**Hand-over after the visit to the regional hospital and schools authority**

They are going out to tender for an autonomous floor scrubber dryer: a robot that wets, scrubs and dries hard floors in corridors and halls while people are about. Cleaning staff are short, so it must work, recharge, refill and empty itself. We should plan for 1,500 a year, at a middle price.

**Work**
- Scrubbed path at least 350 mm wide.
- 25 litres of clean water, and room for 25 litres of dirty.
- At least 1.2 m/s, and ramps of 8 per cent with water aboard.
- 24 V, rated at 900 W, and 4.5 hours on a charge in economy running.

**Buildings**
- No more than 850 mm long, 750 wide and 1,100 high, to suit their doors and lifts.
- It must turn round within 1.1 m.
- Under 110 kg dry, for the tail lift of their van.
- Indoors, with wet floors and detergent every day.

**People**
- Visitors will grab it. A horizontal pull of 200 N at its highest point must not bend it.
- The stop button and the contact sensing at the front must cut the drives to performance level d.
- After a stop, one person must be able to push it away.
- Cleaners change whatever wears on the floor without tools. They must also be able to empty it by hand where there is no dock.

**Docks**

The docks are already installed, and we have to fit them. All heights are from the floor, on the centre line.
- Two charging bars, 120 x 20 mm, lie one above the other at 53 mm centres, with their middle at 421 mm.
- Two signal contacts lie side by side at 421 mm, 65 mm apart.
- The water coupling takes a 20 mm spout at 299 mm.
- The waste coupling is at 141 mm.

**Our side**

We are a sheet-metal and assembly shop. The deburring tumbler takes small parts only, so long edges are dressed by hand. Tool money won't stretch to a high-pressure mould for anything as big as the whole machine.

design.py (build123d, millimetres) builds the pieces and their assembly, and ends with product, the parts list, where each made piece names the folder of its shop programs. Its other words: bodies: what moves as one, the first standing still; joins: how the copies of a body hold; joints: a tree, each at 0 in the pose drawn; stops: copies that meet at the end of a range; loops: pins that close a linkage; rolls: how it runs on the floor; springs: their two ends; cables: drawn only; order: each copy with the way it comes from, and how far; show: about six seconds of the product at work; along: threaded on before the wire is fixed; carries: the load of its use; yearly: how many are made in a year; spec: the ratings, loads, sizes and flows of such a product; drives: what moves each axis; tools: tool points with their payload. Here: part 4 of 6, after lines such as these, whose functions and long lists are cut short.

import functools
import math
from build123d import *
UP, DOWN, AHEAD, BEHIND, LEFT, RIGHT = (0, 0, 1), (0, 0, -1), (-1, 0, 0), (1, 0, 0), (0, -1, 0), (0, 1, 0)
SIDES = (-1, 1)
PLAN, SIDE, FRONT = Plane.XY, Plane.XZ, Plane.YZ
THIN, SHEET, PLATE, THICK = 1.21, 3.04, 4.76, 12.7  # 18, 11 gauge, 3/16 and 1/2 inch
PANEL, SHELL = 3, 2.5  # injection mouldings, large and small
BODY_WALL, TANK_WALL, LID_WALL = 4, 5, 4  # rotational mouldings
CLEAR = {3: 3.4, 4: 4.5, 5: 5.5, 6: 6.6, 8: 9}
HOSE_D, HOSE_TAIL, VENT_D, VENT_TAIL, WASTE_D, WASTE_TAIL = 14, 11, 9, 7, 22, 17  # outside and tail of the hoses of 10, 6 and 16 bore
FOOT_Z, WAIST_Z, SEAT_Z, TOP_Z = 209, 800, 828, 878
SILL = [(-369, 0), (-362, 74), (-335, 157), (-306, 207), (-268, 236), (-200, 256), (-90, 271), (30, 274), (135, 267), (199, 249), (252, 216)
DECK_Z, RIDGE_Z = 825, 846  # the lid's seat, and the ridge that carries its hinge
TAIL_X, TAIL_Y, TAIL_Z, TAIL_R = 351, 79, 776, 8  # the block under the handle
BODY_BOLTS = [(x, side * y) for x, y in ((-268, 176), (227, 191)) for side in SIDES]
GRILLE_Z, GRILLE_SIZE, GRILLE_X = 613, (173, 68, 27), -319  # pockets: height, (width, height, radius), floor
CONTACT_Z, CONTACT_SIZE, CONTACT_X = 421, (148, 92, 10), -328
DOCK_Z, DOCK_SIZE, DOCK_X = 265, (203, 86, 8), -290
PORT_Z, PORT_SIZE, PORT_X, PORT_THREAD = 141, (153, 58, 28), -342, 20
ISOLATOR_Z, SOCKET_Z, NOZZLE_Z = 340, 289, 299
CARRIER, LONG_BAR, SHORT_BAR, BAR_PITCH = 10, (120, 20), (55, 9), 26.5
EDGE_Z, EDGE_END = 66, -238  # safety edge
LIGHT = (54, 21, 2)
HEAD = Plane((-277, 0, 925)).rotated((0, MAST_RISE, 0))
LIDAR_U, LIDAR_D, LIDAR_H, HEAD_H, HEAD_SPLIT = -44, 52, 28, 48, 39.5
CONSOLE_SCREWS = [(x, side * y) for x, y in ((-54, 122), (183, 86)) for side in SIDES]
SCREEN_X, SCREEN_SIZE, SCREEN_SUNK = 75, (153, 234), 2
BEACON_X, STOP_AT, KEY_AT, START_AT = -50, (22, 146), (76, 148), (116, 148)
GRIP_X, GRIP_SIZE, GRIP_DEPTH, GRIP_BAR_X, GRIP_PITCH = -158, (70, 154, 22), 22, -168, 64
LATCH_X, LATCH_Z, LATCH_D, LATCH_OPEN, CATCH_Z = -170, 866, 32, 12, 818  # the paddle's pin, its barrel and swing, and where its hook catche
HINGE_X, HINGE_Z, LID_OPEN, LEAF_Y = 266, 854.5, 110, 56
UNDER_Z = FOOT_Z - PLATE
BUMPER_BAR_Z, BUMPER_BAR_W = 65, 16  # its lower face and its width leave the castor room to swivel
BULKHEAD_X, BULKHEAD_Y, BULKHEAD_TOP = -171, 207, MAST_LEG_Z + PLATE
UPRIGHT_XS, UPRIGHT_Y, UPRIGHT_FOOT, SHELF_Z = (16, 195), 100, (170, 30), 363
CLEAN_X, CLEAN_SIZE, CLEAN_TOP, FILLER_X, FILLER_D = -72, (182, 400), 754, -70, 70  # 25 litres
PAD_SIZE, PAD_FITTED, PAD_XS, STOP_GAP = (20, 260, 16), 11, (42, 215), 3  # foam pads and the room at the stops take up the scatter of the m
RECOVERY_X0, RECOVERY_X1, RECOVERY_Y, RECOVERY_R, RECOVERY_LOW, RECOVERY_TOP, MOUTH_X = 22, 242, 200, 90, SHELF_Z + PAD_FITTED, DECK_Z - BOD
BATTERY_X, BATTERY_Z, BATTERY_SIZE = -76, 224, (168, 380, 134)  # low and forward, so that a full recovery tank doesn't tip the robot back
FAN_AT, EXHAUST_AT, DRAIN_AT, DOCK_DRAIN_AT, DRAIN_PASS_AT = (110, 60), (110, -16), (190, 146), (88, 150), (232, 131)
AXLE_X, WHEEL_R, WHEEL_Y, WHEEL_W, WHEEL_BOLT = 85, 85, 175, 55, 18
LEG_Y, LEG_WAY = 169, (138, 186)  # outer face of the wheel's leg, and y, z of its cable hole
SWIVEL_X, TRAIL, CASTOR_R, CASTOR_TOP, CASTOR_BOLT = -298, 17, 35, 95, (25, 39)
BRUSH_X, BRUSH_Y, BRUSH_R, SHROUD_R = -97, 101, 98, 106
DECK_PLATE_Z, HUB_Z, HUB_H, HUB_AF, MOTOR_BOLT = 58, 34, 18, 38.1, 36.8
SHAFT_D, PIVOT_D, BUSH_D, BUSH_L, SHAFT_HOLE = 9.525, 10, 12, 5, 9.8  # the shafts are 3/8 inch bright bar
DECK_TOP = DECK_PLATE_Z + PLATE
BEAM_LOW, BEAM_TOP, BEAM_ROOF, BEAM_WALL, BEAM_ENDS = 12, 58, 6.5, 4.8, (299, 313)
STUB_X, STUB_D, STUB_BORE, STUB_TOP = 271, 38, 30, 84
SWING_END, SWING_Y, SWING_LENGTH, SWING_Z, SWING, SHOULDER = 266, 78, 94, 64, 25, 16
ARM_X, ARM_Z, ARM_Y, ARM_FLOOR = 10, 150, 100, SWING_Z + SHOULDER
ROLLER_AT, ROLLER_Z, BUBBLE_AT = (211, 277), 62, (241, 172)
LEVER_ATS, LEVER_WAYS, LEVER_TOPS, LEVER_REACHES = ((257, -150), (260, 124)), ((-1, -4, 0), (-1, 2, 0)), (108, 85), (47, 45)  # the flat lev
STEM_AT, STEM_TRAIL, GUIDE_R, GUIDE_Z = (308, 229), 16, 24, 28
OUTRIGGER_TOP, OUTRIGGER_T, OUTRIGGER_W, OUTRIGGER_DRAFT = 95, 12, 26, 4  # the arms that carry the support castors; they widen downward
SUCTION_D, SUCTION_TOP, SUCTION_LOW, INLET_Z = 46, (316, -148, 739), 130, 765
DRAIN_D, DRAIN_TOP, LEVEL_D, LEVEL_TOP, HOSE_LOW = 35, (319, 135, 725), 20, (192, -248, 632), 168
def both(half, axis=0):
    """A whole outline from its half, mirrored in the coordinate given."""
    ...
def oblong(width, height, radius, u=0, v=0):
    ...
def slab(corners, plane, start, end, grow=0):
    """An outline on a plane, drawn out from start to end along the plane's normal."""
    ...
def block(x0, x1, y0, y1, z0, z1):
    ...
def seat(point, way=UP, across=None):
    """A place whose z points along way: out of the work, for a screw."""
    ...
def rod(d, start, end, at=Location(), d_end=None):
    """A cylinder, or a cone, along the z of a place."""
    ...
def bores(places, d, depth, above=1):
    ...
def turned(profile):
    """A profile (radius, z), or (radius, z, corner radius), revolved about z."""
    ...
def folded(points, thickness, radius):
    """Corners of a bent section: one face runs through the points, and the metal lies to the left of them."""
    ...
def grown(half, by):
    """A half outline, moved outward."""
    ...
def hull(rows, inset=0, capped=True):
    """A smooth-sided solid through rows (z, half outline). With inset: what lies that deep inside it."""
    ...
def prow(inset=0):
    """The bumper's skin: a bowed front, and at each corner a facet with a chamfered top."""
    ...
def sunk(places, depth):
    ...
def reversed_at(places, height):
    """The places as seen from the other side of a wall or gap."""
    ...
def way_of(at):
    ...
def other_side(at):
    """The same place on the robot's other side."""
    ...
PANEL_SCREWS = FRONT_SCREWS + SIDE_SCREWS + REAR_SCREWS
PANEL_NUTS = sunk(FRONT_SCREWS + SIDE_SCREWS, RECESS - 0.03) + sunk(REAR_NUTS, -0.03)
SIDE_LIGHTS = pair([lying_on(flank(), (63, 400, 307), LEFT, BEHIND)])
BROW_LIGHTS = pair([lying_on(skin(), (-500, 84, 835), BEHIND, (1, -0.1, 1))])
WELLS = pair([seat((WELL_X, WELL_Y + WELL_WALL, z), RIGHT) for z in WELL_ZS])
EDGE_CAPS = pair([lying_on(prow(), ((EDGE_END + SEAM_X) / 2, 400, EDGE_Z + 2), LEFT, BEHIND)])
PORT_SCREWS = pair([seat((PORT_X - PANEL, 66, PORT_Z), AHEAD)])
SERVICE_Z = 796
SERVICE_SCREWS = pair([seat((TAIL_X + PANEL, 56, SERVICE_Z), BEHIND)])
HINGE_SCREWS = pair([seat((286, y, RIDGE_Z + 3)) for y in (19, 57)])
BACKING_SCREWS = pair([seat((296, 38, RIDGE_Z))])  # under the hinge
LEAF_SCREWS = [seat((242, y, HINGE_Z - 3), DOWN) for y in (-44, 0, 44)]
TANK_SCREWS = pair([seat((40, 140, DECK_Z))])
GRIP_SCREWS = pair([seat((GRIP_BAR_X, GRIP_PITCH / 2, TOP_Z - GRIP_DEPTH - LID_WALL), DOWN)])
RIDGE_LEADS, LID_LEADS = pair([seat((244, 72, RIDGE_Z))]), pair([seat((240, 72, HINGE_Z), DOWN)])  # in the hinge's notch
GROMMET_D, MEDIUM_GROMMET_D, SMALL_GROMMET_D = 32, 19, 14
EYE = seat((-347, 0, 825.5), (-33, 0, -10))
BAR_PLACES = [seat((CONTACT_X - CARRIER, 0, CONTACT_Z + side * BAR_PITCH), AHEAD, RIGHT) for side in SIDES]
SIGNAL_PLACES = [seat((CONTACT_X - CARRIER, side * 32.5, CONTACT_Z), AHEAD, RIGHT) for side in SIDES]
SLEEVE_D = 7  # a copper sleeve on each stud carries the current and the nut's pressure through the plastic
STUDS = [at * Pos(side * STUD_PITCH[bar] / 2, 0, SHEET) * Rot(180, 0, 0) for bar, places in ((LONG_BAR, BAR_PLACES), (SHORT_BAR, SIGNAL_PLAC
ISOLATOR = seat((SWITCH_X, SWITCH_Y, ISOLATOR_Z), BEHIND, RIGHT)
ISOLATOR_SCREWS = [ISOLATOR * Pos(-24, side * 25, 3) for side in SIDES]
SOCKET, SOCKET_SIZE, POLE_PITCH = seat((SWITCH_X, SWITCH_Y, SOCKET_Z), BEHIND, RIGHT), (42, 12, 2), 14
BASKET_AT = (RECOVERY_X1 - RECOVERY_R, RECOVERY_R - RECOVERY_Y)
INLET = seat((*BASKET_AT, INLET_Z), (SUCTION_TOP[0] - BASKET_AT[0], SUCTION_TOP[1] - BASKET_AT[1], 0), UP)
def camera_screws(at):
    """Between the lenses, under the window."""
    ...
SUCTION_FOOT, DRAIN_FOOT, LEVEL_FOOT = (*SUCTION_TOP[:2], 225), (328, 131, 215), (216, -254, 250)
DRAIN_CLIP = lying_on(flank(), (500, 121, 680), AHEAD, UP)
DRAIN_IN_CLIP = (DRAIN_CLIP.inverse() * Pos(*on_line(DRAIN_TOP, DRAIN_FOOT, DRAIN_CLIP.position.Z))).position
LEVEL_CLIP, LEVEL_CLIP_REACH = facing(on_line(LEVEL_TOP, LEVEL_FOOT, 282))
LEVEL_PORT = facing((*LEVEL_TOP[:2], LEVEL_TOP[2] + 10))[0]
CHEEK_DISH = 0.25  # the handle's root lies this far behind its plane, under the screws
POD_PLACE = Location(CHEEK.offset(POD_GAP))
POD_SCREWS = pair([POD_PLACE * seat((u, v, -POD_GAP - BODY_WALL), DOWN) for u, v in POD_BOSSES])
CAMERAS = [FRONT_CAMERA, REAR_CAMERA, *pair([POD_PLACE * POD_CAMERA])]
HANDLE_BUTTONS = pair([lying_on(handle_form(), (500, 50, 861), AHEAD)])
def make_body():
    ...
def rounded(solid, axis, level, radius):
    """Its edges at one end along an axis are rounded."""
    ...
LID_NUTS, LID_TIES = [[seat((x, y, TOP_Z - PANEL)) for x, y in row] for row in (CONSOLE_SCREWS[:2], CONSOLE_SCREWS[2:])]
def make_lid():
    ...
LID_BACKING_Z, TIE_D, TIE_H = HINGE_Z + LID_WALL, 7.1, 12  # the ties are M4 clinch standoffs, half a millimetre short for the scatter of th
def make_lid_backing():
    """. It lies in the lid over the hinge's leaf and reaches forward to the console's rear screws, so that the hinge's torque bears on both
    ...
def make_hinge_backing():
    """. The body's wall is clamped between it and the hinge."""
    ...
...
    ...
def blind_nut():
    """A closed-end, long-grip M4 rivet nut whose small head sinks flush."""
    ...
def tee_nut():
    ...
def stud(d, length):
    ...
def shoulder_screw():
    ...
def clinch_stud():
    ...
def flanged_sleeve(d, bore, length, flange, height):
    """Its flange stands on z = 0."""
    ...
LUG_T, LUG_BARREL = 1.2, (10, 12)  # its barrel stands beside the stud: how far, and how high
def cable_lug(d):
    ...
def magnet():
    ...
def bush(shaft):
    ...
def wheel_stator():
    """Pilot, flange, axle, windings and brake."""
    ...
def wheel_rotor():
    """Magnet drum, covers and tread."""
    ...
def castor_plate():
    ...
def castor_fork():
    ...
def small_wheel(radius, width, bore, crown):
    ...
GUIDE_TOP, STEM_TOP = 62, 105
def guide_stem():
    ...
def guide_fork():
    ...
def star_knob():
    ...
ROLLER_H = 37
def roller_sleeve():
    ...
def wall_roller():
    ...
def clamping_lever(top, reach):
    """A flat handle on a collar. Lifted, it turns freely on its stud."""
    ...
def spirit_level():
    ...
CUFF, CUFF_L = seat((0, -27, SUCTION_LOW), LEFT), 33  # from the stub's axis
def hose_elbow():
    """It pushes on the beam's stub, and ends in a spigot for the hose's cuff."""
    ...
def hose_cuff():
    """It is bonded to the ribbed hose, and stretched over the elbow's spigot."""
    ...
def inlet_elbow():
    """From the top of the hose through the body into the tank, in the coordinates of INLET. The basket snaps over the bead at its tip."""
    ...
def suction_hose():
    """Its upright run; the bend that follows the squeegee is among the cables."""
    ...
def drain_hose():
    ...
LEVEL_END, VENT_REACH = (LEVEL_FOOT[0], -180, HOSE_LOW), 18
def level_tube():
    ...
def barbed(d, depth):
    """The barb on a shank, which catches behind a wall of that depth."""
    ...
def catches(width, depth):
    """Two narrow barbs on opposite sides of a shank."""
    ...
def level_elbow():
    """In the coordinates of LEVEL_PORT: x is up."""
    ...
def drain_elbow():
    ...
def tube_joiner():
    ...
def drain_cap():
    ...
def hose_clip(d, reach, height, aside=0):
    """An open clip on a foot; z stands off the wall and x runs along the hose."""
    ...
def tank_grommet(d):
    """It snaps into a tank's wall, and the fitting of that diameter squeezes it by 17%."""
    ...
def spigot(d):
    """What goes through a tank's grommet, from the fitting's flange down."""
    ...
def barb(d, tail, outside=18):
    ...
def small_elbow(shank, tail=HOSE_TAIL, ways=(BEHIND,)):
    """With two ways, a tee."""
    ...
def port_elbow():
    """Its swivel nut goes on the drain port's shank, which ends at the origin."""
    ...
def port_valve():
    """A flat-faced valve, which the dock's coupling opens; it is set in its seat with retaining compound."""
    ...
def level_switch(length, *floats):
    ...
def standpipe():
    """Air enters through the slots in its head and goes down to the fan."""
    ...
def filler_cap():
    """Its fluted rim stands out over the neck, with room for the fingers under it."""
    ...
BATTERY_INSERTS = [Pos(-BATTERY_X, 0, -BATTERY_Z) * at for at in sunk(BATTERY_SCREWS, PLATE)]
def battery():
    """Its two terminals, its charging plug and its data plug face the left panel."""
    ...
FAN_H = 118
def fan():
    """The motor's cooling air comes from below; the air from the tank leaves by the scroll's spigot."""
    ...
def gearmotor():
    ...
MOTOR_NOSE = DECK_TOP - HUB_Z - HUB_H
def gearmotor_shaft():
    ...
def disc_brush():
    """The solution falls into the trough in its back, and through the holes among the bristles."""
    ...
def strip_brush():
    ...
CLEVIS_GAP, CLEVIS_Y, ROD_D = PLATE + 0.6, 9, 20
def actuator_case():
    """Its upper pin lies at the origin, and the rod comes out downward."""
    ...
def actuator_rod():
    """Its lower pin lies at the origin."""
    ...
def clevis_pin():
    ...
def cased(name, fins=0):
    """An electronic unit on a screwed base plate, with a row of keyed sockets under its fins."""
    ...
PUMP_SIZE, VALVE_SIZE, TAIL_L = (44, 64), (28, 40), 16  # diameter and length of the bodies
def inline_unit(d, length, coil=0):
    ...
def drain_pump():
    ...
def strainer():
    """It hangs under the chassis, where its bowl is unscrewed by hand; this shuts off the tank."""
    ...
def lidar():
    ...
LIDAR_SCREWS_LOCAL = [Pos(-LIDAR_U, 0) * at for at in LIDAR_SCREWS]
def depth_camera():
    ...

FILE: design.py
def eye_camera():
    return unit(turned([(0, -20), (6.9, -20), (6.9, 0), (9.5, 0), (9.5, 1.2), (8, 1.2), (5, 3, 8), (0, 3)]))


def marker_light():
    return unit(slab(oblong(*LIGHT[:2], LIGHT[1] / 2 - 0.5), PLAN, 0.1, LIGHT[2]), rod(11.8, -7, 1))


def beacon():
    ribs = [point for z in range(7, 37, 5) for point in ((27 - z / 20, z), (26.4 - z / 20, z + 1.5), (27 - z / 20, z + 3))]
    return unit(turned([(0, -14), (11, -14), (11, 0), (31, 0), (31, 2), (27, 3), *ribs, (24.5, 44, 4), (0, 44)]))


def stop_body():
    return unit(turned([(0, -34), (11, -34), (11, 0), (23, 0), (23, 1), (12, 1), (12, 11), (0, 11)]))


def stop_button():
    return unit(turned([(0, 11), (10, 11), (10, 13), (15.5, 13), (15.5, 21, 2), (0, 21)]), less=[rod(5, 12, 22, Rot(0, 0, k * 45) * Pos(17, 0)) for k in range(8)])


def panel_switch(key):
    return unit(turned([(0, -28), (9.5, -28), (9.5, 0), (13, 0), (12, 3), (8, 3), (8, 2.2), (0, 2.2)]), less=[block(-5, 5, -1, 1, 0, 4)] * key)


def handle_button():
    return unit(turned([(0, -14), (6, -14), (6, 0.2), (8.5, 0.2), (8.5, 2), (7, 2), (7, 6, 3), (0, 6)]), barbed(12, BODY_WALL + 0.5))


def touchscreen():
    """A gasket on its rim seals against the console; four ears take its screws."""
    ears = [slab(oblong(16, 14, 4, at.position.X - math.copysign(3, at.position.X - SCREEN_X), at.position.Y), PLAN, -SHORT_BOSS - 2, -SHORT_BOSS) for at in SCREEN_BOSSES]
    return unit(slab(oblong(SCREEN_SIZE[0] + 7, SCREEN_SIZE[1] + 16, 4, SCREEN_X), PLAN, -14, 0), slab(oblong(*SCREEN_SIZE, 4, SCREEN_X), PLAN, -1, PANEL - SCREEN_SUNK, -0.4), *ears,
                less=[rod(4, -12, -6, at) for at in SCREEN_BOSSES])


LATCH_PIN, STEM = seat((LATCH_X, 0, LATCH_Z), RIGHT), (8, 16)


def latch_housing():
    """Its barrel passes both walls of the lid; the ends of the slot in it stop the paddle."""
    floor, end, half = TOP_Z - GRIP_DEPTH, SEAT_Z - 2, STEM[1] / 2 + 0.3
    swung = (LATCH_Z - end) * math.tan(math.radians(LATCH_OPEN)) + STEM[0] / 2 / math.cos(math.radians(LATCH_OPEN))
    feet = [Pos(GRIP_BAR_X, side * GRIP_PITCH / 2, floor) for side in SIDES]
    cheeks = [block(LATCH_X - 5, LATCH_X + 5, side * half, side * (half + 4), floor, LATCH_Z + 4) for side in SIDES]
    body = unit(slab(oblong(36, GRIP_PITCH + 16, 6, GRIP_BAR_X), PLAN, floor, floor + 2), rod(LATCH_D - 0.4, end, floor, Pos(GRIP_BAR_X, 0)), *cheeks, *[rod(11, 0, 11, at) for at in feet],
                less=[block(LATCH_X - STEM[0] / 2 - 0.02, LATCH_X + swung + 0.02, -half, half, end - 1, floor + 3), *[rod(4, -1, 9.5, at) for at in feet]])
    return unit(body, rod(5, -half - 1, half + 1, LATCH_PIN))

def latch_paddle():
    """Lifting its rear edge swings the hook back against a spring; the hook's slope rides over the keeper as the lid is shut."""
    front, rear = LATCH_X - STEM[0] / 2, LATCH_X + STEM[0] / 2
    stem = [(front, TOP_Z - 5, 0), (front, CATCH_Z, 0), (front - 5, CATCH_Z, 0), (front - 5, CATCH_Z - 3, 0), (LATCH_X, CATCH_Z - 16, 0), (rear, CATCH_Z - 16, 0), (rear, TOP_Z - 5, 0)]
    bar = slab(oblong(30, 128, 6, GRIP_BAR_X), PLAN, TOP_Z - 6, TOP_Z)
    return unit(rounded(bar, Axis.Z, -1, 2), slab(stem, SIDE, -STEM[1] / 2, STEM[1] / 2), less=[rod(5.1, -9, 9, LATCH_PIN)])


def latch_keeper():
    foot, lip = KEEPER_SCREWS[0].position, LATCH_X - STEM[0] / 2 - 0.5
    return unit(slab(folded([(foot.X - 10, foot.Z - 3), (lip - 15, foot.Z - 3), (lip - 15, CATCH_Z), (lip, CATCH_Z)], 3, 2), SIDE, -20, 20), less=bores(KEEPER_SCREWS, CLEAR[5], 4))


KNUCKLE, KNUCKLE_D = seat((HINGE_X, 0, HINGE_Z), RIGHT), 9


def hinge_fixed():
    knuckles = [part for side in SIDES for part in (rod(KNUCKLE_D, side * 40.2, side * 78, KNUCKLE), block(HINGE_X - 3, HINGE_X + 4, side * 40.2, side * 70, RIDGE_Z + 1, HINGE_Z))]
    return unit(block(HINGE_X - 3, HINGE_X + 40, -70, 70, RIDGE_Z, RIDGE_Z + 3), *knuckles, rod(5, -41, 41, KNUCKLE), less=bores(HINGE_SCREWS, CLEAR[6], 4))


def hinge_moving():
    """The strip that stands on its knuckle comes down on the base, and stops the lid."""
    leaf = slab(both([(229, LEAF_Y, 3), (HINGE_X - 9, LEAF_Y, 0), (HINGE_X - 9, 40, 0), (HINGE_X, 40, 0)], 1), PLAN, HINGE_Z - 3, HINGE_Z)
    height, swing = 14, math.radians(LID_OPEN)
    back = HINGE_X + (HINGE_Z - RIDGE_Z - 3 + height * math.cos(swing)) / math.sin(swing)
    strip = slab(both([(40, HINGE_Z, 0), (40, HINGE_Z + 7.5, 0), (78, HINGE_Z + 7.5, 0), (78, HINGE_Z + height, 3)]), FRONT, back - 3, back)
    return unit(leaf, strip, rod(KNUCKLE_D, -40, 40, KNUCKLE), less=[rod(5.1, -41, 41, KNUCKLE), *bores(LEAF_SCREWS, CLEAR[4], 4)])


def isolator_stem():
    return [rod(8, 0, 9), rod(14, -4, 0)]


def isolator_body():
    return unit(slab(oblong(60, 62, 6), PLAN, 0, 3), rod(41.6, -38, 8), less=bores([ISOLATOR.inverse() * at for at in ISOLATOR_SCREWS], 4, 4) + isolator_stem())


def isolator_knob():
    return unit(turned([(0, 8), (18, 8), (17, 14), (0, 14)]), slab(oblong(32, 12, 5), PLAN, 13, 24), *isolator_stem())


def charge_socket():
    return unit(slab(oblong(*SOCKET_SIZE), PLAN, -26, 1), *catches(SOCKET_SIZE[0], PANEL + 0.1), slab(oblong(*SOCKET_SIZE), PLAN, 0, 6, 2), less=[block(x - 5.5, x + 5.5, -4, 4, -6, 7) for x in (-POLE_PITCH, 0, POLE_PITCH)])


def service_socket():
    return unit(slab(oblong(34, 24, 3, 0, -2), PLAN, 0, PANEL, -0.6), rod(22, -20, 0), barbed(22, BODY_WALL + 0.1), less=[slab(oblong(16, 9, 1, 7, -5), PLAN, 1.4, 4)])


def speaker():
    return unit(slab(oblong(160, 56, 18), PLAN, -2, 0), slab(oblong(130, 42, 16), PLAN, -24, -1))


def safety_edge():
    """It follows the bumper's foot, and rounds the corners of its facets."""
    course = [(-364, 0), (-357, 73), (-331, 155), (-303, 199), (-265, 223), (-200, 253), *SILL[6:]]
    with BuildPart() as edge:
        add(hull([(EDGE_Z + rise, grown(course, out)) for rise, out in ((-9, 5), (-7, 9), (-3, 12.5), (3, 12.5), (7, 9), (9, 4))]))
        add([prow(-0.15), block(EDGE_END, 400, -400, 400, 0, 100)], mode=Mode.SUBTRACT)
    return edge.part


def edge_cap():
    return unit(block(-14, 14, -11, 11, 0.2, 13), less=[rod(CLEAR[3], -1, 14), rod(6.5, 3.2, 14)])


def grommet(hole, wall, lip):
    """It snaps in, tapered lip first."""
    r = hole / 2
    return unit(turned([(r - lip, -2), (r - 0.3, -2), (r + lip / 3, -0.4), (r + lip / 3, 0), (r, 0), (r, wall), (r + lip, wall), (r + lip, wall + 2), (r - lip, wall + 2)]))


def buffer():
    return unit(rod(STOP_D, 0, 6), rod(4, -6, 1))


def standoff():
    return unit(hexagon(5.5, 0, STANDOFF), rod(3, -5, 1), less=[rod(3, STANDOFF - 7, STANDOFF + 1)])


# ======== Where the rest goes

def copies(piece, places):
    return [at * piece for at in places]


def raised(places, height):
    return sunk(places, -height)


SMALL_GROMMETS = [seat((AXLE_X - LEG_SIZE[0] / 2, side * LEG_WAY[0], LEG_WAY[1]), BEHIND) for side in SIDES]
MEDIUM_GROMMETS = HOSE_GROMMETS + sunk(RIDGE_LEADS + LID_LEADS, PLATE)
CLEVIS_PINS = [seat(pin + Vector(0, CLEVIS_Y, 0), RIGHT, (-out, 0, 0)) for pins in (UPPER_PINS, LOWER_PINS) for pin, out in zip(pins, SIDES)]
PIN_CLIPS = sunk(CLEVIS_PINS, 2 * CLEVIS_Y + 0.83)
SHAFT_CLIPS = [at * Pos(0, 0, side * (SHAFT_GRIP[name] + GROOVE_W / 2) - CLIP_T / 2) for name, places in SHAFT_PLACES.items() for at in places for side in SIDES]
SWING_LINKS = raised(SWING_ROOTS, SWING_Z + (SHOULDER - THICK) / 2)
BUSHES = LINK_BUSHES + [seat((ARM_X, side * ARM_Y, ARM_Z), (0, side, 0)) for side in SIDES]
SWING_BUSHES = [at * seat((x, 0, z), way) for at in SWING_LINKS for x in (0, SWING_LENGTH) for z, way in ((0, DOWN), (THICK, UP))]
CASTOR_WHEELS = [Pos(SWIVEL_X + TRAIL, side * 14, CASTOR_R) for side in SIDES]
MOTORS, HUBS = [[Pos(x, y, z) for x, y in BRUSHES] for z in (DECK_TOP, HUB_Z)]
HUB_WASHERS = [at * Rot(180, 0, 0) for at in HUBS]
STEMS = [Pos(STEM_AT[0], side * STEM_AT[1]) for side in SIDES]
GUIDE_WHEELS = [at * Pos(STEM_TRAIL, 0, GUIDE_Z) for at in STEMS]
CORE_INSERTS = sunk(LEVERS, BEAM_TOP - CORE_TOP)
SEALED_PORTS = CLEAN_PORTS + [RECOVERY_SENSOR]
TANK_ELBOWS, (VENT_ELBOW, WASTE_BARB), FLOAT_SWITCHES = [raised(places, SLEEVE) for places in ([OUTLET_PORT, FILL_PORT], [VENT_PORT, DOCK_DRAIN], [CLEAN_SENSOR, RECOVERY_SENSOR])]
BLIND_NUTS = TANK_NUTS + sunk(SERVICE_SCREWS, PANEL) + [DRAIN_CLIP, LEVEL_CLIP] + LID_NUTS
BAND_NUTS = [at * band_seat(angle, SHROUD_R - PANEL) * Rot(180, 0, 0) for at in BAND_PLACES for angle in BAND_ANGLES]
DECK_TEE, DECK_ELBOW = Pos(WATER_X, -WATER_Y, DECK_TOP), Pos(WATER_X, WATER_Y, DECK_TOP) * Rot(0, 0, -90)
BODY_NUTS, BODY_SCREWS = [seat((x, y, FOOT_Z + BODY_WALL)) for x, y in BODY_BOLTS], [seat((x, y, UNDER_Z), DOWN) for x, y in BODY_BOLTS]
CAMERA_BODIES = [at * Pos(0, 0, -wall) for at, wall in zip(CAMERAS, (SHELL, PANEL, SHELL, SHELL))]
LIGHTS = SIDE_LIGHTS + BROW_LIGHTS
NOZZLE, PORT = seat((DOCK_X, 0, NOZZLE_Z), AHEAD), seat((PORT_X - PANEL, 0, PORT_Z), AHEAD)
PORT_NUTS = [NOZZLE * Pos(0, 0, -PANEL) * Rot(180, 0, 0), PORT * Pos(0, 0, -2 * PANEL) * Rot(180, 0, 0)]
PORT_ELBOW = Pos((PORT * Pos(0, 0, -PORT_SHANK)).position)
STUD_SLEEVES, POWER_STUDS, SIGNAL_STUDS = raised(STUDS, SHEET + CARRIER + PANEL), (0, 2), (4, 5, 6, 7)
STUD_LUGS = raised(STUD_SLEEVES, 1)
STUD_NUTS = [at * Pos(0, 0, LUG_T * (k in POWER_STUDS + SIGNAL_STUDS)) for k, at in enumerate(STUD_LUGS)]
CONSOLE_PLACE, TRAY_COLLAR = Pos(0, 0, TOP_Z - PANEL), Pos(FILLER_X, 0, BULKHEAD_TOP)
SERVICE = seat((TAIL_X, 0, SERVICE_Z), BEHIND, RIGHT)
BEACON, STOP, KEY_SWITCH, START = [Pos(*at, TOP_Z) for at in ((BEACON_X, 0), STOP_AT, KEY_AT, START_AT)]
LARGE_NUTS, SMALL_NUTS = [[at * Pos(0, 0, -PANEL) * Rot(180, 0, 0) for at in places] for places in ((BEACON, STOP), (KEY_SWITCH, START))]
HOSE_CLIP_SCREWS, EDGE_SCREWS = raised([DRAIN_CLIP, LEVEL_CLIP], 3.2), raised(EDGE_CAPS, 3.2)
DRAIN_CAP, JOINER = seat(DRAIN_TOP, Vector(DRAIN_TOP) - Vector(DRAIN_FOOT)), seat(LEVEL_END, RIGHT)
BASKET = Pos(*BASKET_AT, INLET_Z + BASKET_OVER) * Rot(0, 0, math.degrees(math.atan2(way_of(INLET).Y, way_of(INLET).X)))

# Each kind of screw: its standard, diameter, length and places
SCREWS = {
    "Wheel screw": ("ISO4762", 8, 16, WHEEL_SCREWS), "Castor screw": ("ISO4762", 8, 20, CASTOR_SCREWS), "Motor screw": ("ISO4762", 6, 20, raised(LIMITERS, LIMITER[2])), "Hub screw": ("ISO7380", 6, 12, raised(HUB_WASHERS, 1.6)),
    "Band screw": ("ISO7380", 3, 12, BAND_SCREWS), "Seat screw": ("ISO7380", 5, 8, raised(SPRING_SEATS, SEAT_BOSS)),
    "Battery screw": ("ISO4762", 4, 12, BATTERY_SCREWS), "Fan screw": ("ISO4762", 5, 18, FAN_SCREWS), "Rack screw": ("ISO7380", 4, 8, RACK_SCREWS), "Board screw": ("ISO7380", 3, 6, raised(STANDOFFS, STANDOFF + BOARD_T)),
    "Clamp screw": ("ISO7380", 5, 10, CLAMP_SCREWS), "Body screw": ("ISO4762", 6, 16, BODY_SCREWS), "Tank screw": ("ISO7380", 4, 16, TANK_SCREWS),
    "Pod screw": ("TAPPING", 4.2, 16, raised(POD_SCREWS, CHEEK_DISH)), "Service screw": ("ISO7380", 4, 16, SERVICE_SCREWS), "Mast bolt": ("ISO4762", 5, 10, raised(MAST_BOLTS, 1)),
    "Lidar screw": ("ISO7380", 4, 12, [Location(HEAD) * at for at in LIDAR_SCREWS]), "Mast screw": ("TAPPING", 3.5, 40, [Location(HEAD) * at for at in MAST_SCREWS]), "Brow screw": ("TAPPING", 4.2, 25, NOSE_SCREWS),
    "Console screw": ("ISO7380", 4, 16, [Pos(x, y, TOP_Z) for x, y in CONSOLE_SCREWS]), "Grip screw": ("ISO7380", 4, 12, GRIP_SCREWS), "Leaf screw": ("ISO7380", 4, 12, LEAF_SCREWS),
    "Hinge screw": ("ISO7380", 6, 16, HINGE_SCREWS), "Panel screw": ("ISO7380", 4, 16, PANEL_SCREWS), "Isolator screw": ("TAPPING", 3.5, 13, ISOLATOR_SCREWS), "Port screw": ("TAPPING", 3.5, 13, PORT_SCREWS),
    "Bracket screw": ("ISO7380", 5, 10, BRACKET_SCREWS), "Skirt screw": ("TAPPING", 4.2, 19, SKIRT_SCREWS), "Bumper screw": ("ISO7380", 5, 8, WELLS),
    "Edge screw": ("TAPPING", 2.9, 9.5, EDGE_SCREWS), "Clip screw": ("ISO7380", 4, 16, HOSE_CLIP_SCREWS), "Pump screw": ("ISO7380", 5, 12, WET_UNIT_SCREWS), "Strainer screw": ("ISO7380", 5, 10, STRAINER_SCREWS),
    "Keeper screw": ("ISO7380", 5, 12, KEEPER_SCREWS), "Backing screw": ("ISO10642", 4, 10, BACKING_SCREWS), "Camera screw": ("ISO10642", 3, 8, [screw for at in CAMERAS for screw in camera_screws(at)]),
    "Screen screw": ("TAPPING", 3.5, 9.5, reversed_at([CONSOLE_PLACE * at for at in SCREEN_BOSSES], -SHORT_BOSS - 2))}


def screws(name):
    standard, d, length, places = SCREWS[name]
    return copies({"ISO4762": cap_screw, "ISO7380": button_screw, "ISO10642": sunk_screw, "TAPPING": tapping_screw}[standard](d, length), places)


if __name__ == "__main__":
    assembly = Compound(children=[
        Pos(0, 0, UNDER_Z) * make_chassis(),  # Chassis-1
        *copies(make_wheel_leg(), WHEEL_PLACES),  # Wheel leg
        Location() * make_castor_cradle(),  # Castor cradle-1
        *copies(make_arm_hanger(), HANGERS),  # Arm hanger
        Location() * make_bulkhead(),  # Bulkhead-1
        *copies(make_upright(), UPRIGHTS),  # Upright
        Pos(0, 0, SHELF_Z - SHEET) * make_shelf(),  # Shelf-1
        *copies(make_tank_stop(), TANK_STOPS),  # Tank stop
        *copies(make_battery_rail(), RAILS),  # Battery rail
        *copies(make_hanging_lug(), HANGING_LUGS),  # Hanging lug
        *copies(grommet(GROMMET_D, PLATE, 3), GROMMETS + BULKHEAD_GROMMETS),  # Grommet
        *copies(grommet(SMALL_GROMMET_D, PLATE, 2), SMALL_GROMMETS),  # Small grommet
        *copies(grommet(MEDIUM_GROMMET_D, PLATE, 2), MEDIUM_GROMMETS),  # Medium grommet
        *copies(wheel_stator(), WHEEL_PLACES),  # Wheel stator
        *copies(wheel_rotor(), WHEEL_PLACES),  # Drive wheel
        *screws("Wheel screw"),  # Wheel screw
        Pos(SWIVEL_X, 0) * castor_plate(),  # Castor plate-1
        Pos(SWIVEL_X, 0) * castor_fork(),  # Castor fork-1
        *copies(small_wheel(CASTOR_R, 24, 8.1, 8), CASTOR_WHEELS),  # Castor wheel
        *screws("Castor screw"),  # Castor screw
        *copies(lock_nut(), reversed_at(CASTOR_SCREWS, -3 - PLATE)),  # Castor nut
        *copies(make_deck_link(), LINK_PLACES),  # Deck link
        *copies(bush(SHAFT_D), BUSHES),  # Bush
        *copies(bush(PIVOT_D), SWING_BUSHES),  # Swing bush
        *copies(make_cradle_shaft(), SHAFT_PLACES["Cradle"]),  # Cradle shaft
        *copies(make_ear_shaft(), SHAFT_PLACES["Ear"]),  # Ear shaft
        *copies(make_arm_shaft(), SHAFT_PLACES["Arm"]),  # Arm shaft
        *copies(e_clip(GROOVE_D, 16, CLIP_T), SHAFT_CLIPS),  # Shaft clip
        Location() * make_deck_plate(),  # Deck plate-1
        *copies(make_lifting_lug(), LIFTING_LUGS),  # Lifting lug
        Location() * make_shroud(),  # Shroud-1
        *copies(gearmotor(), MOTORS),  # Brush motor
        *copies(gearmotor_shaft(), MOTORS),  # Brush shaft
        *copies(flanged_sleeve(LIMITER[0], CLEAR[6], PANEL, *LIMITER[1:]), LIMITERS),  # Limiter
        *screws("Motor screw"),  # Motor screw
        *copies(make_brush_hub(), HUBS),  # Brush hub
        *copies(magnet(), [hub * at for hub in HUBS for at in MAGNETS]),  # Magnet
        *copies(ring(18, 6.4, 0, 1.6), HUB_WASHERS),  # Hub washer
        *screws("Hub screw"),  # Hub screw
        *copies(disc_brush(), [Pos(*at) for at in BRUSHES]),  # Disc brush
        *copies(ring(36, 24, -1.5, 0), HUBS),  # Catch plate
        *copies(strip_brush(), BAND_PLACES),  # Strip brush
        *copies(make_skirt_band(), BAND_PLACES),  # Skirt band
        *screws("Band screw"),  # Band screw
        *copies(lock_nut(3), BAND_NUTS),  # Band nut
        DECK_TEE * small_elbow([rod(PORT_D, -14, 1)], ways=(BEHIND, RIGHT)),  # Deck tee-1
        DECK_ELBOW * small_elbow([rod(PORT_D, -14, 1)]),  # Deck elbow-1
        *copies(nut(PORT_D, 19, 6), reversed_at([DECK_TEE, DECK_ELBOW], -PLATE - PANEL)),  # Elbow nut
        *copies(make_spring_seat(), SPRING_SEATS),  # Spring seat
        *screws("Seat screw"),  # Seat screw
        SPRING_SEATS[1] * Pos(0, 0, SEAT_FLANGE) * make_deck_spring(),  # Deck spring-1
        *copies(actuator_case(), [Pos(pin) for pin in UPPER_PINS]),  # Actuator
        *copies(actuator_rod(), [Pos(pin) for pin in LOWER_PINS]),  # Actuator rod
        *copies(clevis_pin(), CLEVIS_PINS),  # Clevis pin
        *copies(e_clip(5, 11, 0.7), PIN_CLIPS),  # Pin clip
        Location() * make_lift_arm(),  # Lift arm-1
        *copies(buffer(), STOPS),  # Buffer
        *copies(make_swing_link(), SWING_LINKS),  # Swing link
        *copies(shoulder_screw(), SWING_PINS),  # Pivot screw
        *copies(lock_nut(), reversed_at(SWING_PINS, -PLATE)),  # Pivot nut
        *copies(make_link_screw(), BEAM_PINS),  # Link screw
        Location() * make_beam(),  # Squeegee beam-1
        Location() * make_front_blade(),  # Front blade-1
        Location() * make_rear_blade(),  # Rear blade-1
        Location() * make_blade_core(),  # Blade core-1
        *copies(ring(7, 6, -8, 0), CORE_INSERTS),  # Core insert
        LEVERS[0] * clamping_lever(LEVER_TOPS[0], LEVER_REACHES[0]),  # Flat lever-1
        LEVERS[1] * clamping_lever(LEVER_TOPS[1], LEVER_REACHES[1]),  # Low lever-1
        *copies(guide_stem(), STEMS),  # Support stem
        *copies(guide_fork(), STEMS),  # Support fork
        *copies(small_wheel(GUIDE_R, 17, 6.1, 4), GUIDE_WHEELS),  # Support wheel
        *copies(star_knob(), raised(STEMS, OUTRIGGER_TOP)),  # Star knob
        *copies(stud(8, 55), raised(ROLLERS, ROLLER_H + 9.2)),  # Roller stud
        *copies(roller_sleeve(), ROLLERS),  # Roller sleeve
        *copies(wall_roller(), ROLLERS),  # Wall roller
        *copies(dome_nut(), raised(ROLLERS, ROLLER_H)),  # Dome nut
        Pos(STUB_X, 0) * hose_elbow(),  # Hose elbow-1
        Pos(STUB_X, 0) * CUFF * hose_cuff(),  # Hose cuff-1
        Pos(*BUBBLE_AT, BEAM_TOP) * spirit_level(),  # Spirit level-1
        Pos(BATTERY_X, 0, BATTERY_Z) * battery(),  # Battery-1
        *screws("Battery screw"),  # Battery screw
        *copies(ring(16, CLEAR[5], -12, -3), FAN_SCREWS),  # Fan mount
        Pos(*FAN_AT, FOOT_Z) * fan(),  # Suction fan-1
        *screws("Fan screw"),  # Fan screw
        Pos(*FAN_AT, FOOT_Z + FAN_H) * ring(STANDPIPE_D + 7, STANDPIPE_D - 1, -12, 26),  # Fan sleeve-1
        Pos(*EXHAUST_AT, FOOT_Z) * ring(EXHAUST_D, STANDPIPE_D - 3, -25, 45),  # Exhaust hose-1
        rack_place("Computer") * cased("Computer", 14),  # Computer-1
        rack_place("Converter") * cased("Converter", 8),  # Converter-1
        rack_place("Traction driver") * cased("Traction driver", 12),  # Traction driver-1
        rack_place("Brush driver") * cased("Brush driver", 12),  # Brush driver-1
        rack_place("Fuse block") * cased("Fuse block"),  # Fuse block-1
        *copies(cased("Contactor"), [rack_place("Contactor"), rack_place("Second contactor")]),  # Contactor
        rack_place("Safety relay") * cased("Safety relay"),  # Safety relay-1
        rack_place("Key relay") * cased("Key relay"),  # Key relay-1
        rack_place("Charge relay") * cased("Charge relay"),  # Charge relay-1
        rack_place("Reserve battery") * cased("Reserve battery"),  # Reserve battery-1
        PUMP * inline_unit(*PUMP_SIZE),  # Solution pump-1
        STRAINER * strainer(),  # Strainer-1
        *screws("Strainer screw"),  # Strainer screw
        VALVE * inline_unit(*VALVE_SIZE, coil=1),  # Water valve-1
        FILL_VALVE * inline_unit(*VALVE_SIZE, coil=1),  # Fill valve-1
        DRAIN_PUMP * drain_pump(),  # Drain pump-1
        *screws("Pump screw"),  # Pump screw
        *screws("Rack screw"),  # Rack screw
        *copies(standoff(), STANDOFFS),  # Standoff
        rack_place("Control board", STANDOFF) * make_control_board(),  # Control board-1
        *screws("Board screw"),  # Board screw
        Location() * make_clean_tank(),  # Clean tank-1
        *copies(tank_grommet(PORT_D), SEALED_PORTS),  # Tank grommet
        DOCK_DRAIN * tank_grommet(WASTE_PORT_D),  # Waste grommet-1

        WASTE_BARB * barb(WASTE_PORT_D, WASTE_TAIL),  # Hose barb-1
        *copies(small_elbow(spigot(PORT_D)), TANK_ELBOWS),  # Tank elbow
        VENT_ELBOW * small_elbow(spigot(PORT_D), VENT_TAIL),  # Vent elbow-1
        FLOAT_SWITCHES[0] * level_switch(375, 45, 370),  # Low water switch-1
        Location() * make_tank_clamp(),  # Tank clamp-1
        *screws("Clamp screw"),  # Clamp screw
        Pos(FILLER_X, 0, FILLER_TOP) * filler_cap(),  # Filler cap-1
        Location() * make_filler_tray(),  # Filler tray-1
        TRAY_COLLAR * grommet(FILLER_D + 2 * COLLAR, PANEL, COLLAR + 0.3),  # Tray collar-1
        Location() * latch_keeper(),  # Latch keeper-1
        *screws("Keeper screw"),  # Keeper screw
        *copies(unit(slab(oblong(*PAD_SIZE[:2], 0), PLAN, 0, PAD_SIZE[2])), [Pos(x, 0, SHELF_Z) for x in PAD_XS]),  # Tank pad
        Location() * make_recovery_tank(),  # Recovery tank-1
        Location() * make_tank_seal(),  # Tank seal-1
        Pos(*FAN_AT, RECOVERY_LOW) * standpipe(),  # Standpipe-1
        FAN_PORT * tank_grommet(STANDPIPE_D),  # Standpipe grommet-1
        MAIN_DRAIN * tank_grommet(DRAIN_PORT_D),  # Drain grommet-1
        MAIN_DRAIN * Pos(0, 0, SLEEVE) * barb(DRAIN_PORT_D, DRAIN_PORT_D),  # Drain barb-1
        FLOAT_SWITCHES[1] * level_switch(60, 55),  # Full tank switch-1
        BASKET * make_basket(),  # Debris basket-1
        Location() * make_body(),  # Body-1
        *copies(rivet_nut(4), PANEL_NUTS),  # Panel nut
        *copies(tee_nut(), BODY_NUTS),  # Body nut
        *copies(blind_nut(), BLIND_NUTS),  # Blind nut
        *screws("Body screw"),  # Body screw
        *screws("Tank screw"),  # Tank screw
        *copies(handle_button(), HANDLE_BUTTONS),  # Handle button
        other_side(POD_PLACE) * make_left_pod(),  # Left pod-1
        POD_PLACE * make_right_pod(),  # Right pod-1
        *screws("Pod screw"),  # Pod screw
        *copies(depth_camera(), CAMERA_BODIES),  # Depth camera
        *screws("Camera screw"),  # Camera screw
        *copies(make_camera_window(), CAMERAS),  # Camera window
        SERVICE * service_socket(),  # Service socket-1
        SERVICE * make_service_plate(),  # Service plate-1
        *screws("Service screw"),  # Service screw
        Location() * make_mast_core(),  # Mast core-1
        *copies(ring(10, 5.3, 0, 1), MAST_BOLTS),  # Mast washer
        *screws("Mast bolt"),  # Mast bolt
        Location(HEAD) * make_mast_shell(),  # Mast shell-1
        Location(HEAD) * make_mast_cover(),  # Mast cover-1
        Location(HEAD) * Pos(LIDAR_U, 0) * lidar(),  # Lidar-1
        *screws("Lidar screw"),  # Lidar screw
        *screws("Mast screw"),  # Mast screw
        Location() * make_brow(),  # Brow-1
        EYE * eye_camera(),  # Colour camera-1
        *screws("Brow screw"),  # Brow screw
        *copies(marker_light(), LIGHTS),  # Marker light
        Location() * make_lid(),  # Lid-1
        CONSOLE_PLACE * make_console(),  # Console-1
        *screws("Console screw"),  # Console screw
        CONSOLE_PLACE * touchscreen(),  # Touchscreen-1
        *screws("Screen screw"),  # Screen screw
        BEACON * beacon(),  # Beacon-1
        STOP * stop_body(),  # Stop switch-1
        STOP * stop_button(),  # Stop button-1
        KEY_SWITCH * panel_switch(True),  # Key switch-1
        START * panel_switch(False),  # Start button-1
        *copies(nut(22, 25, 4), LARGE_NUTS),  # Large switch nut
        *copies(nut(19, 22, 3), SMALL_NUTS),  # Small switch nut
        Location() * latch_housing(),  # Latch housing-1
        Location() * latch_paddle(),  # Lid grip-1
        *screws("Grip screw"),  # Grip screw
        Location() * hinge_fixed(),  # Hinge base-1
        Location() * hinge_moving(),  # Hinge leaf-1
        *screws("Leaf screw"),  # Leaf screw
        Pos(0, 0, LID_BACKING_Z) * make_lid_backing(),  # Lid backing-1
        *copies(ring(TIE_D, 4, 0, TIE_H), [Pos(x, y, LID_BACKING_Z) for x, y in CONSOLE_SCREWS[2:]]),  # Lid tie
        Pos(0, 0, RIDGE_Z - BODY_WALL - PLATE) * make_hinge_backing(),  # Hinge backing-1
        *screws("Backing screw"),  # Backing screw
        *screws("Hinge screw"),  # Hinge screw
        Location() * make_front_panel(),  # Front panel-1
        seat((GRILLE_X, 0, GRILLE_Z), AHEAD, RIGHT) * make_grille(),  # Grille-1
        seat((GRILLE_X + PANEL, 0, GRILLE_Z), AHEAD, RIGHT) * speaker(),  # Speaker-1
        seat((CONTACT_X, 0, CONTACT_Z), AHEAD, RIGHT) * make_contact_carrier(),  # Contact carrier-1
        *copies(make_power_bar(), BAR_PLACES),  # Power bar
        *copies(make_signal_bar(), SIGNAL_PLACES),  # Signal bar
        *copies(clinch_stud(), STUDS),  # Contact stud
        *copies(flanged_sleeve(SLEEVE_D, 4.3, CARRIER + PANEL, 12, 1), STUD_SLEEVES),  # Contact sleeve
        *copies(cable_lug(7), [STUD_LUGS[k] for k in POWER_STUDS]),  # Power lug
        *copies(cable_lug(4), [STUD_LUGS[k] for k in SIGNAL_STUDS]),  # Signal lug
        *copies(lock_nut(4), STUD_NUTS),  # Contact nut
        NOZZLE * make_fill_nozzle(),  # Fill nozzle-1
        PORT_NUTS[0] * nut(16, 24, 8),  # Port nut-1
        Location() * make_left_panel(),  # Left panel-1
        Location() * make_right_panel(),  # Right panel-1
        Location() * make_rear_cover(),  # Rear cover-1
        ISOLATOR * isolator_body(),  # Isolator-1
        ISOLATOR * isolator_knob(),  # Isolator knob-1
        *screws("Isolator screw"),  # Isolator screw
        SOCKET * charge_socket(),  # Charging socket-1
        *screws("Panel screw"),  # Panel screw
        Location() * make_left_skirt(),  # Left skirt-1
        Location() * make_right_skirt(),  # Right skirt-1
        *copies(make_skirt_bracket(), SKIRT_BRACKETS + BATTERY_BRACKETS),  # Skirt bracket
        *screws("Skirt screw"),  # Skirt screw
        *copies(make_bumper_bracket(), BUMPER_BRACKETS),  # Bumper bracket
        Pos(0, 0, BUMPER_BAR_Z) * make_bumper_bar(),  # Bumper bar-1
        *screws("Bracket screw"),  # Bracket screw
        Location() * make_bumper(),  # Bumper-1
        seat((PORT_X, 0, PORT_Z), AHEAD, LEFT) * make_port_plate(),  # Port plate-1
        *screws("Port screw"),  # Port screw
        PORT * make_drain_port(),  # Drain port-1
        PORT_NUTS[1] * nut(PORT_THREAD, 30, 10),  # Waste nut-1
        PORT_ELBOW * port_elbow(),  # Port elbow-1
        PORT * Pos(0, 0, PORT_HEAD) * port_valve(),  # Port valve-1
        Location() * safety_edge(),  # Safety edge-1
        *copies(edge_cap(), EDGE_CAPS),  # Edge cap
        *screws("Edge screw"),  # Edge screw
        *screws("Bumper screw"),  # Bumper screw
        INLET * inlet_elbow(),  # Inlet elbow-1
        Location() * suction_hose(),  # Suction hose-1
        DRAIN_PASS * drain_elbow(),  # Drain elbow-1
        Pos(*DRAIN_PASS_AT, FOOT_Z) * nut(DRAIN_PORT_D, 32, 6),  # Drain nut-1
        Location() * drain_hose(),  # Drain hose-1
        DRAIN_CAP * drain_cap(),  # Drain cap-1
        DRAIN_CLIP * hose_clip(DRAIN_D, DRAIN_IN_CLIP.Z, 14, DRAIN_IN_CLIP.Y),  # Drain clip-1
        LEVEL_PORT * level_elbow(),  # Level elbow-1
        Location() * level_tube(),  # Level tube-1
        JOINER * tube_joiner(),  # Tube joiner-1
        LEVEL_CLIP * hose_clip(LEVEL_D, LEVEL_CLIP_REACH, 14),  # Level clip-1
        *screws("Clip screw"),  # Clip screw
    ])


# ======== What the shop needs to know

BLACK, GLOSS, GREY, RED = "#2b2b2d plastic", "#111113 plastic", "#a9abad plastic", "#e02a18 plastic"
POWDER, STAINLESS, ZINC = "#1c1c1e paint", "stainless steel", "zinc steel"
STEEL, SS304 = "mild steel S235", "stainless steel 304"
MADE = {
    (STEEL, POWDER): ["Chassis", "Wheel leg", "Castor cradle", "Arm hanger", "Bulkhead", "Upright", "Shelf", "Hanging lug", "Lifting lug", "Deck plate", "Deck link", "Lift arm", "Swing link", "Tank clamp",
                      "Tank stop", "Battery rail", "Skirt bracket", "Bumper bracket", "Bumper bar", "Lid backing", "Hinge backing"], ("steel C45", POWDER): ["Mast core"],
    (SS304, POWDER): ["Skirt band"], (SS304, STAINLESS): ["Deck spring"], ("stainless steel 303", STAINLESS): ["Cradle shaft", "Ear shaft", "Arm shaft", "Drain port"], ("stainless steel 303", "blackened steel"): ["Link screw"],
    ("copper", "nickel"): ["Power bar", "Signal bar"], ("aluminium A356", "#e4e5e7 paint"): ["Squeegee beam"], ("aluminium 6061-T6", "aluminium"): ["Brush hub"],
    ("HDPE", BLACK): ["Body", "Lid"], ("HDPE", "#45464a plastic"): ["Clean tank", "Recovery tank"],
    ("ABS", "#48484b paint"): ["Front panel"], ("ABS", "#4a5254 paint"): ["Left panel", "Right panel"],
    ("ABS", BLACK): ["Rear cover", "Bumper", "Left skirt", "Right skirt", "Left pod", "Right pod", "Mast shell", "Mast cover", "Shroud", "Blade core", "Debris basket", "Console", "Port plate", "Grille", "Filler tray"], ("ABS", "#56575a plastic"): ["Service plate"],
    ("ABS", GLOSS): ["Brow"], ("acrylic", GLOSS): ["Camera window"], ("PA6", BLACK): ["Contact carrier", "Spring seat"], ("acetal (POM)", BLACK): ["Fill nozzle"],
    ("rubber NR", RED): ["Front blade", "Rear blade"], ("foam", "black rubber"): ["Tank seal"], ("FR4", "green plastic"): ["Control board"]}
FOLDERS = {"Squeegee beam": "beam", "Debris basket": "basket"}


def thread(d, start, end, male=False, pitch=None):
    return {"male": male, "d": d, "pitch": pitch or {3: 0.5, 4: 0.7, 5: 0.8, 6: 1, 8: 1.25}[d], "from": [*start], "to": [*end]}


def on_axis(d, start, end, male=False, pitch=None):
    return thread(d, (0, 0, start), (0, 0, end), male, pitch)


def bought(name, finish=None, grams=None, *threads, **more):
    return {key: value for key, value in {"bought": name, "finish": finish, "grams": grams, "threads": [*threads], **more}.items() if value}


HUB_MOTOR = "brushless hub motor wheel 170 x 55, 24 V 200 W, with encoder and brake"
CASTOR, SUPPORT, ROLLER = "twin-wheel swivel castor 70, 100 kg", "swivel castor 48 with M8 stem", "wall roller 68 on its sleeve"
GEARMOTOR, LINEAR = "brushless gear motor 24 V 150 W, 12:1, 270 rpm, IP65", "linear actuator 24 V 30 W, 500 N, stroke 45, self-locking, with end switches and position sensor"
MUSHROOM, HINGE, MAIN_SWITCH = "emergency stop switch 22 mm, 2 NC, 24 V 6 A", "torque hinge 156, 16 N m, with stop", "battery isolator switch 48 V 150 A"
DISC, LATCH = "disc brush 8 inch, hexagon drive with steel catch plate", "paddle slam latch 128, sprung, 300 N"
HOSE = {"material": "TPU", "flexible": True}
FOOT_THREADS = [thread(5, (0, side * WET_PITCH / 2, 0), (0, side * WET_PITCH / 2, 10)) for side in SIDES]
BOUGHT = {
    **{name: bought(sold_as, "black rubber", grams, material="rubber EPDM") for name, sold_as, grams in (
        ("Grommet", "grommet 32 x 5", 4), ("Small grommet", "grommet 14 x 5", 1), ("Tank grommet", "tank grommet 18 for 14", 2), ("Drain grommet", "tank grommet 29 for 25", 3), ("Standpipe grommet", "tank grommet 42 for 38", 5),
        ("Medium grommet", "grommet 19 x 5", 2), ("Tray collar", "grommet 78 x 3", 10), ("Waste grommet", "tank grommet 24 for 20", 3), ("Exhaust hose", "rubber hose 35 x 45, 70 long", 40), ("Hose cuff", "rubber hose cuff 38", 25),
        ("Fan sleeve", "rubber coupling sleeve 38", 22), ("Filler cap", "vented rubber tank plug 50", 60), ("Inlet elbow", "rubber hose elbow 42 with 38 cuff", 110))},
    "Castor nut": bought("ISO7040 M8", STAINLESS), "Band nut": bought("ISO10511 M3", STAINLESS), "Mast washer": bought("ISO7089 M5"),
    "Elbow nut": bought("gland nut M14 x 1.5", GREY, 2, on_axis(PORT_D, 0, 6, False, 1.5), material="PA6"), "Drain nut": bought("gland nut M25 x 1.5", BLACK, 3, on_axis(DRAIN_PORT_D, 0, 6, False, 1.5), material="PA6"),
    "Blind nut": bought("closed-end flush rivet nut M4 x 17, grip 3.5 to 6", STAINLESS, 2, on_axis(4, -15, 0)),
    "Wheel stator": bought(HUB_MOTOR, "blackened steel", 2300, *[thread(8, (a * WHEEL_BOLT, 0, b * WHEEL_BOLT), (a * WHEEL_BOLT, 13, b * WHEEL_BOLT)) for a in SIDES for b in SIDES]),
    "Drive wheel": bought(HUB_MOTOR, "#4b4b4e plastic", 1700),
    "Castor plate": bought(CASTOR, "blackened steel", 230), "Castor fork": bought(CASTOR, "blackened steel", 240), "Castor wheel": bought(CASTOR, RED, 95),
    **{name: bought(f"flanged polymer plain bearing {bore} x 12 x 5", "#55565a plastic", 0.5, material="acetal (POM)") for name, bore in (("Bush", SHAFT_D), ("Swing bush", PIVOT_D))},
    "Shaft clip": bought("DIN6799 8"), "Pin clip": bought("DIN6799 5"),
    "Brush motor": bought(GEARMOTOR, POWDER, 2200, *[thread(6, (a * MOTOR_BOLT, b * MOTOR_BOLT, 0), (a * MOTOR_BOLT, b * MOTOR_BOLT, 14)) for a in SIDES for b in SIDES]),
    "Brush shaft": bought(GEARMOTOR, "steel", 90, on_axis(6, 0.5 - MOTOR_NOSE - HUB_H, 15.5 - MOTOR_NOSE - HUB_H)),
    "Magnet": bought("MAGNET 6x3"), "Hub washer": bought("washer DIN 9021 M6", STAINLESS, 3, material=SS304),
    "Disc brush": bought(DISC, "#b4b4b0 plastic", 420), "Catch plate": bought(DISC, ZINC, 7, material=STEEL), "Strip brush": bought("strip brush 38 high, 335 long", "#1b1b1c plastic", 32),
    "Actuator": bought(LINEAR, "#8f9194 paint", 620), "Actuator rod": bought(LINEAR, STAINLESS, 130), "Clevis pin": bought("grooved clevis pin 6 x 21", STAINLESS, 6, material=SS304),
    "Buffer": bought("buffer 12 x 6 with M4 stud", BLACK, 2, on_axis(4, -6, 0, True)), "Core insert": bought("INSERT M6x8"),
    "Pivot screw": bought("shoulder screw ISO 7379, 10 x 16, M8", STAINLESS, 25, on_axis(8, -14, 0, True), material=SS304), "Pivot nut": bought("ISO7040 M8", STAINLESS),
    "Flat lever": bought("flat adjustable clamping lever M6 x 16, 50 high", "#d5d6d8 paint", 60, on_axis(6, -16, 0, True)), "Low lever": bought("flat adjustable clamping lever M6 x 16, 27 high", "#3a3b3d paint", 45, on_axis(6, -16, 0, True)),
    "Support stem": bought(SUPPORT, ZINC, 45, on_axis(8, GUIDE_TOP + 11, STEM_TOP, True)), "Support fork": bought(SUPPORT, ZINC, 60), "Support wheel": bought(SUPPORT, GREY, 30),
    "Star knob": bought("star knob 35, M8", GLOSS, 18, on_axis(8, 0, 13)), "Roller stud": bought("ROD M8x55"), "Dome nut": bought("DIN1587 M8", STAINLESS),
    "Roller sleeve": bought(ROLLER, STAINLESS, 25), "Wall roller": bought(ROLLER, GREY, 105), "Hose elbow": bought("rubber hose elbow 38", "black rubber", 70, material="rubber EPDM"),
    "Battery": bought("LiFePO4 battery 25.6 V 60 Ah with management board, CAN, thermistor and 125 A fuse", "#30343a paint", 14000, *[thread(4, at.position, at.position - way_of(at) * 10) for at in BATTERY_INSERTS]),
    "Fan mount": bought("sleeved rubber mount 16 x 9", "black rubber", 5), "Suction fan": bought("brushless bypass suction fan 24 V 200 W", "#77797c paint", 1100),
    "Computer": bought("navigation computer 100 TOPS, 12 V 30 W", "blackened steel", 750), "Converter": bought("DC converter 24 V to 12 V 120 W", "aluminium", 300),
    "Traction driver": bought("dual servo driver 24 V 2 x 30 A with brake outputs and brake release input, CAN", "blackened steel", 450), "Brush driver": bought("five-channel motor driver 24 V 50 A, CAN", "blackened steel", 450),
    "Fuse block": bought("fuse block, 8 ways with minus bar, 32 V 150 A", BLACK, 320), "Contactor": bought("contactor 24 V 150 A with mirror contact, coil 3 W", BLACK, 380), "Charge relay": bought("power relay 24 V 60 A, coil 2 W", BLACK, 150),
    "Safety relay": bought("safety relay 24 V 3 W, PL d, for a two-channel stop button and an 8k2 edge, with monitored reset, contactor feedback and 3 contacts of 6 A", "#d9c21c plastic", 280),
    "Key relay": bought("power relay 24 V 15 A, coil 1 W", BLACK, 90), "Reserve battery": bought("NiMH reserve battery 24 V 0.3 Ah with charging circuit", BLACK, 220),
    "Solution pump": bought("diaphragm pump 24 V 12 W, 1.5 l/min", BLACK, 380, *FOOT_THREADS), "Strainer": bought("strainer 10 mm, 80 mesh, with gauge port and a bowl that shuts off its inlet", BLACK, 70),
    "Water valve": bought("solenoid valve 24 V 5 W, 10 mm", BLACK, 110, *FOOT_THREADS), "Fill valve": bought("solenoid valve 24 V 5 W, 10 mm, normally shut, with check valve", BLACK, 120, *FOOT_THREADS),
    "Drain pump": bought("waste water pump with solenoid shut-off, 24 V 35 W, 8 l/min, 14 mm free passage", BLACK, 520, *FOOT_THREADS),
    "Standoff": bought("hexagon spacer M3 x 10, male and female", "brass", 2, on_axis(3, -5, 0, True), on_axis(3, STANDOFF - 7, STANDOFF)),
    "Hose barb": bought("push-in tank fitting 20 for 16 mm hose", GREY, 7, material="PP"), "Tank elbow": bought("push-in tank elbow 14 for 10 mm hose", GREY, 5, material="PP"),
    **{f"Deck {kind}": bought(f"hose {kind} M14 x 1.5 for 10 mm hose, with 1.5 mm jet", GREY, 6, on_axis(PORT_D, -14, -2, True, 1.5), material="PP") for kind in ("tee", "elbow")},
    "Port elbow": bought("swivel elbow M20 x 1.5 for 16 mm hose", GREY, 18, thread(PORT_THREAD, (-9, 0, 0), (1, 0, 0), False, 1.5), material="PP"), "Port valve": bought("flat-faced valve cartridge 14", STAINLESS, 14),
    "Vent elbow": bought("push-in tank elbow 14 for 6 mm hose", GREY, 5, material="PP"), "Drain barb": bought("push-in tank fitting 25 for 25 mm hose", GREY, 10, material="PP"),
    "Low water switch": bought("float switch 375 long with floats for empty and full, 24 V 0.5 A", GREY, 45), "Full tank switch": bought("float switch 60 long, 24 V 0.5 A", GREY, 20),
    "Standpipe": bought("standpipe 38 with float shut-off", GREY, 150, material="PP"),
    "Panel nut": bought("rivet nut M4 x 14, grip 3.5 to 6", ZINC, 2, on_axis(4, -13.2, 0.8)), "Body nut": bought("flanged press-in nut M6", ZINC, 5, on_axis(6, -4.8, 4)),
    "Handle button": bought("snap-in push button 12 mm, 24 V 1 A", "#d9d21c plastic", 6), "Depth camera": bought("stereo depth camera, USB, 5 V 2 W", GLOSS, 45, *[thread(3, at.position, at.position - Vector(0, 0, 7)) for at in camera_screws(Location())]), "Colour camera": bought("colour camera, USB, 5 V 1 W", GLOSS, 12),
    "Service socket": bought("snap-in USB panel socket with flap", BLACK, 15), "Marker light": bought("LED marker light 24 V 1 W", "#22d3f5 plastic", 8),
    "Lidar": bought("dome lidar, Ethernet, 12 V 7 W", "#2d2f33 paint", 265, *[thread(4, (at.position.X, 0, LIDAR_H - 8), (at.position.X, 0, LIDAR_H)) for at in LIDAR_SCREWS_LOCAL]),
    "Touchscreen": bought("touchscreen 10.1 inch with gasket, 12 V 6 W, picture and touch by USB-C", "#0d0f14 plastic", 520), "Beacon": bought("LED beacon 24 V 3 W, M22", "#e39a12 plastic", 70, on_axis(22, -14, 0, True, 1)),
    "Stop switch": bought(MUSHROOM, "#d9d9d6 plastic", 35, on_axis(22, -14, 0, True, 1)), "Stop button": bought(MUSHROOM, RED, 8),
    "Key switch": bought("key switch 19 mm, 24 V 3 A", STAINLESS, 30, on_axis(19, -14, 0, True, 1)), "Start button": bought("push button 19 mm, 2 NO, 24 V 3 A", STAINLESS, 20, on_axis(19, -14, 0, True, 1)),
    "Large switch nut": bought("switch nut M22 x 1", ZINC, 5, on_axis(22, 0, 4, False, 1)), "Small switch nut": bought("switch nut M19 x 1", ZINC, 3, on_axis(19, 0, 3, False, 1)),
    "Latch housing": bought(LATCH, BLACK, 45, *[thread(4, at.position + Vector(0, 0, LID_WALL), at.position + Vector(0, 0, LID_WALL + 9.5)) for at in GRIP_SCREWS]), "Lid grip": bought(LATCH, "aluminium", 85),
    "Latch keeper": bought("keeper for a paddle latch", STAINLESS, 60, material=SS304), "Lid tie": bought("STANDOFF M4x12"), "Spirit level": bought("self-adhesive bull's-eye level 18", "#7fd24a plastic", 3),
    "Tank pad": bought("self-adhesive EPDM foam strip 20 x 16, 260 long", "black rubber", 12, material="foam"), "Limiter": bought("flanged compression limiter M6, 8 x 3", STAINLESS, 2.5, material=SS304),
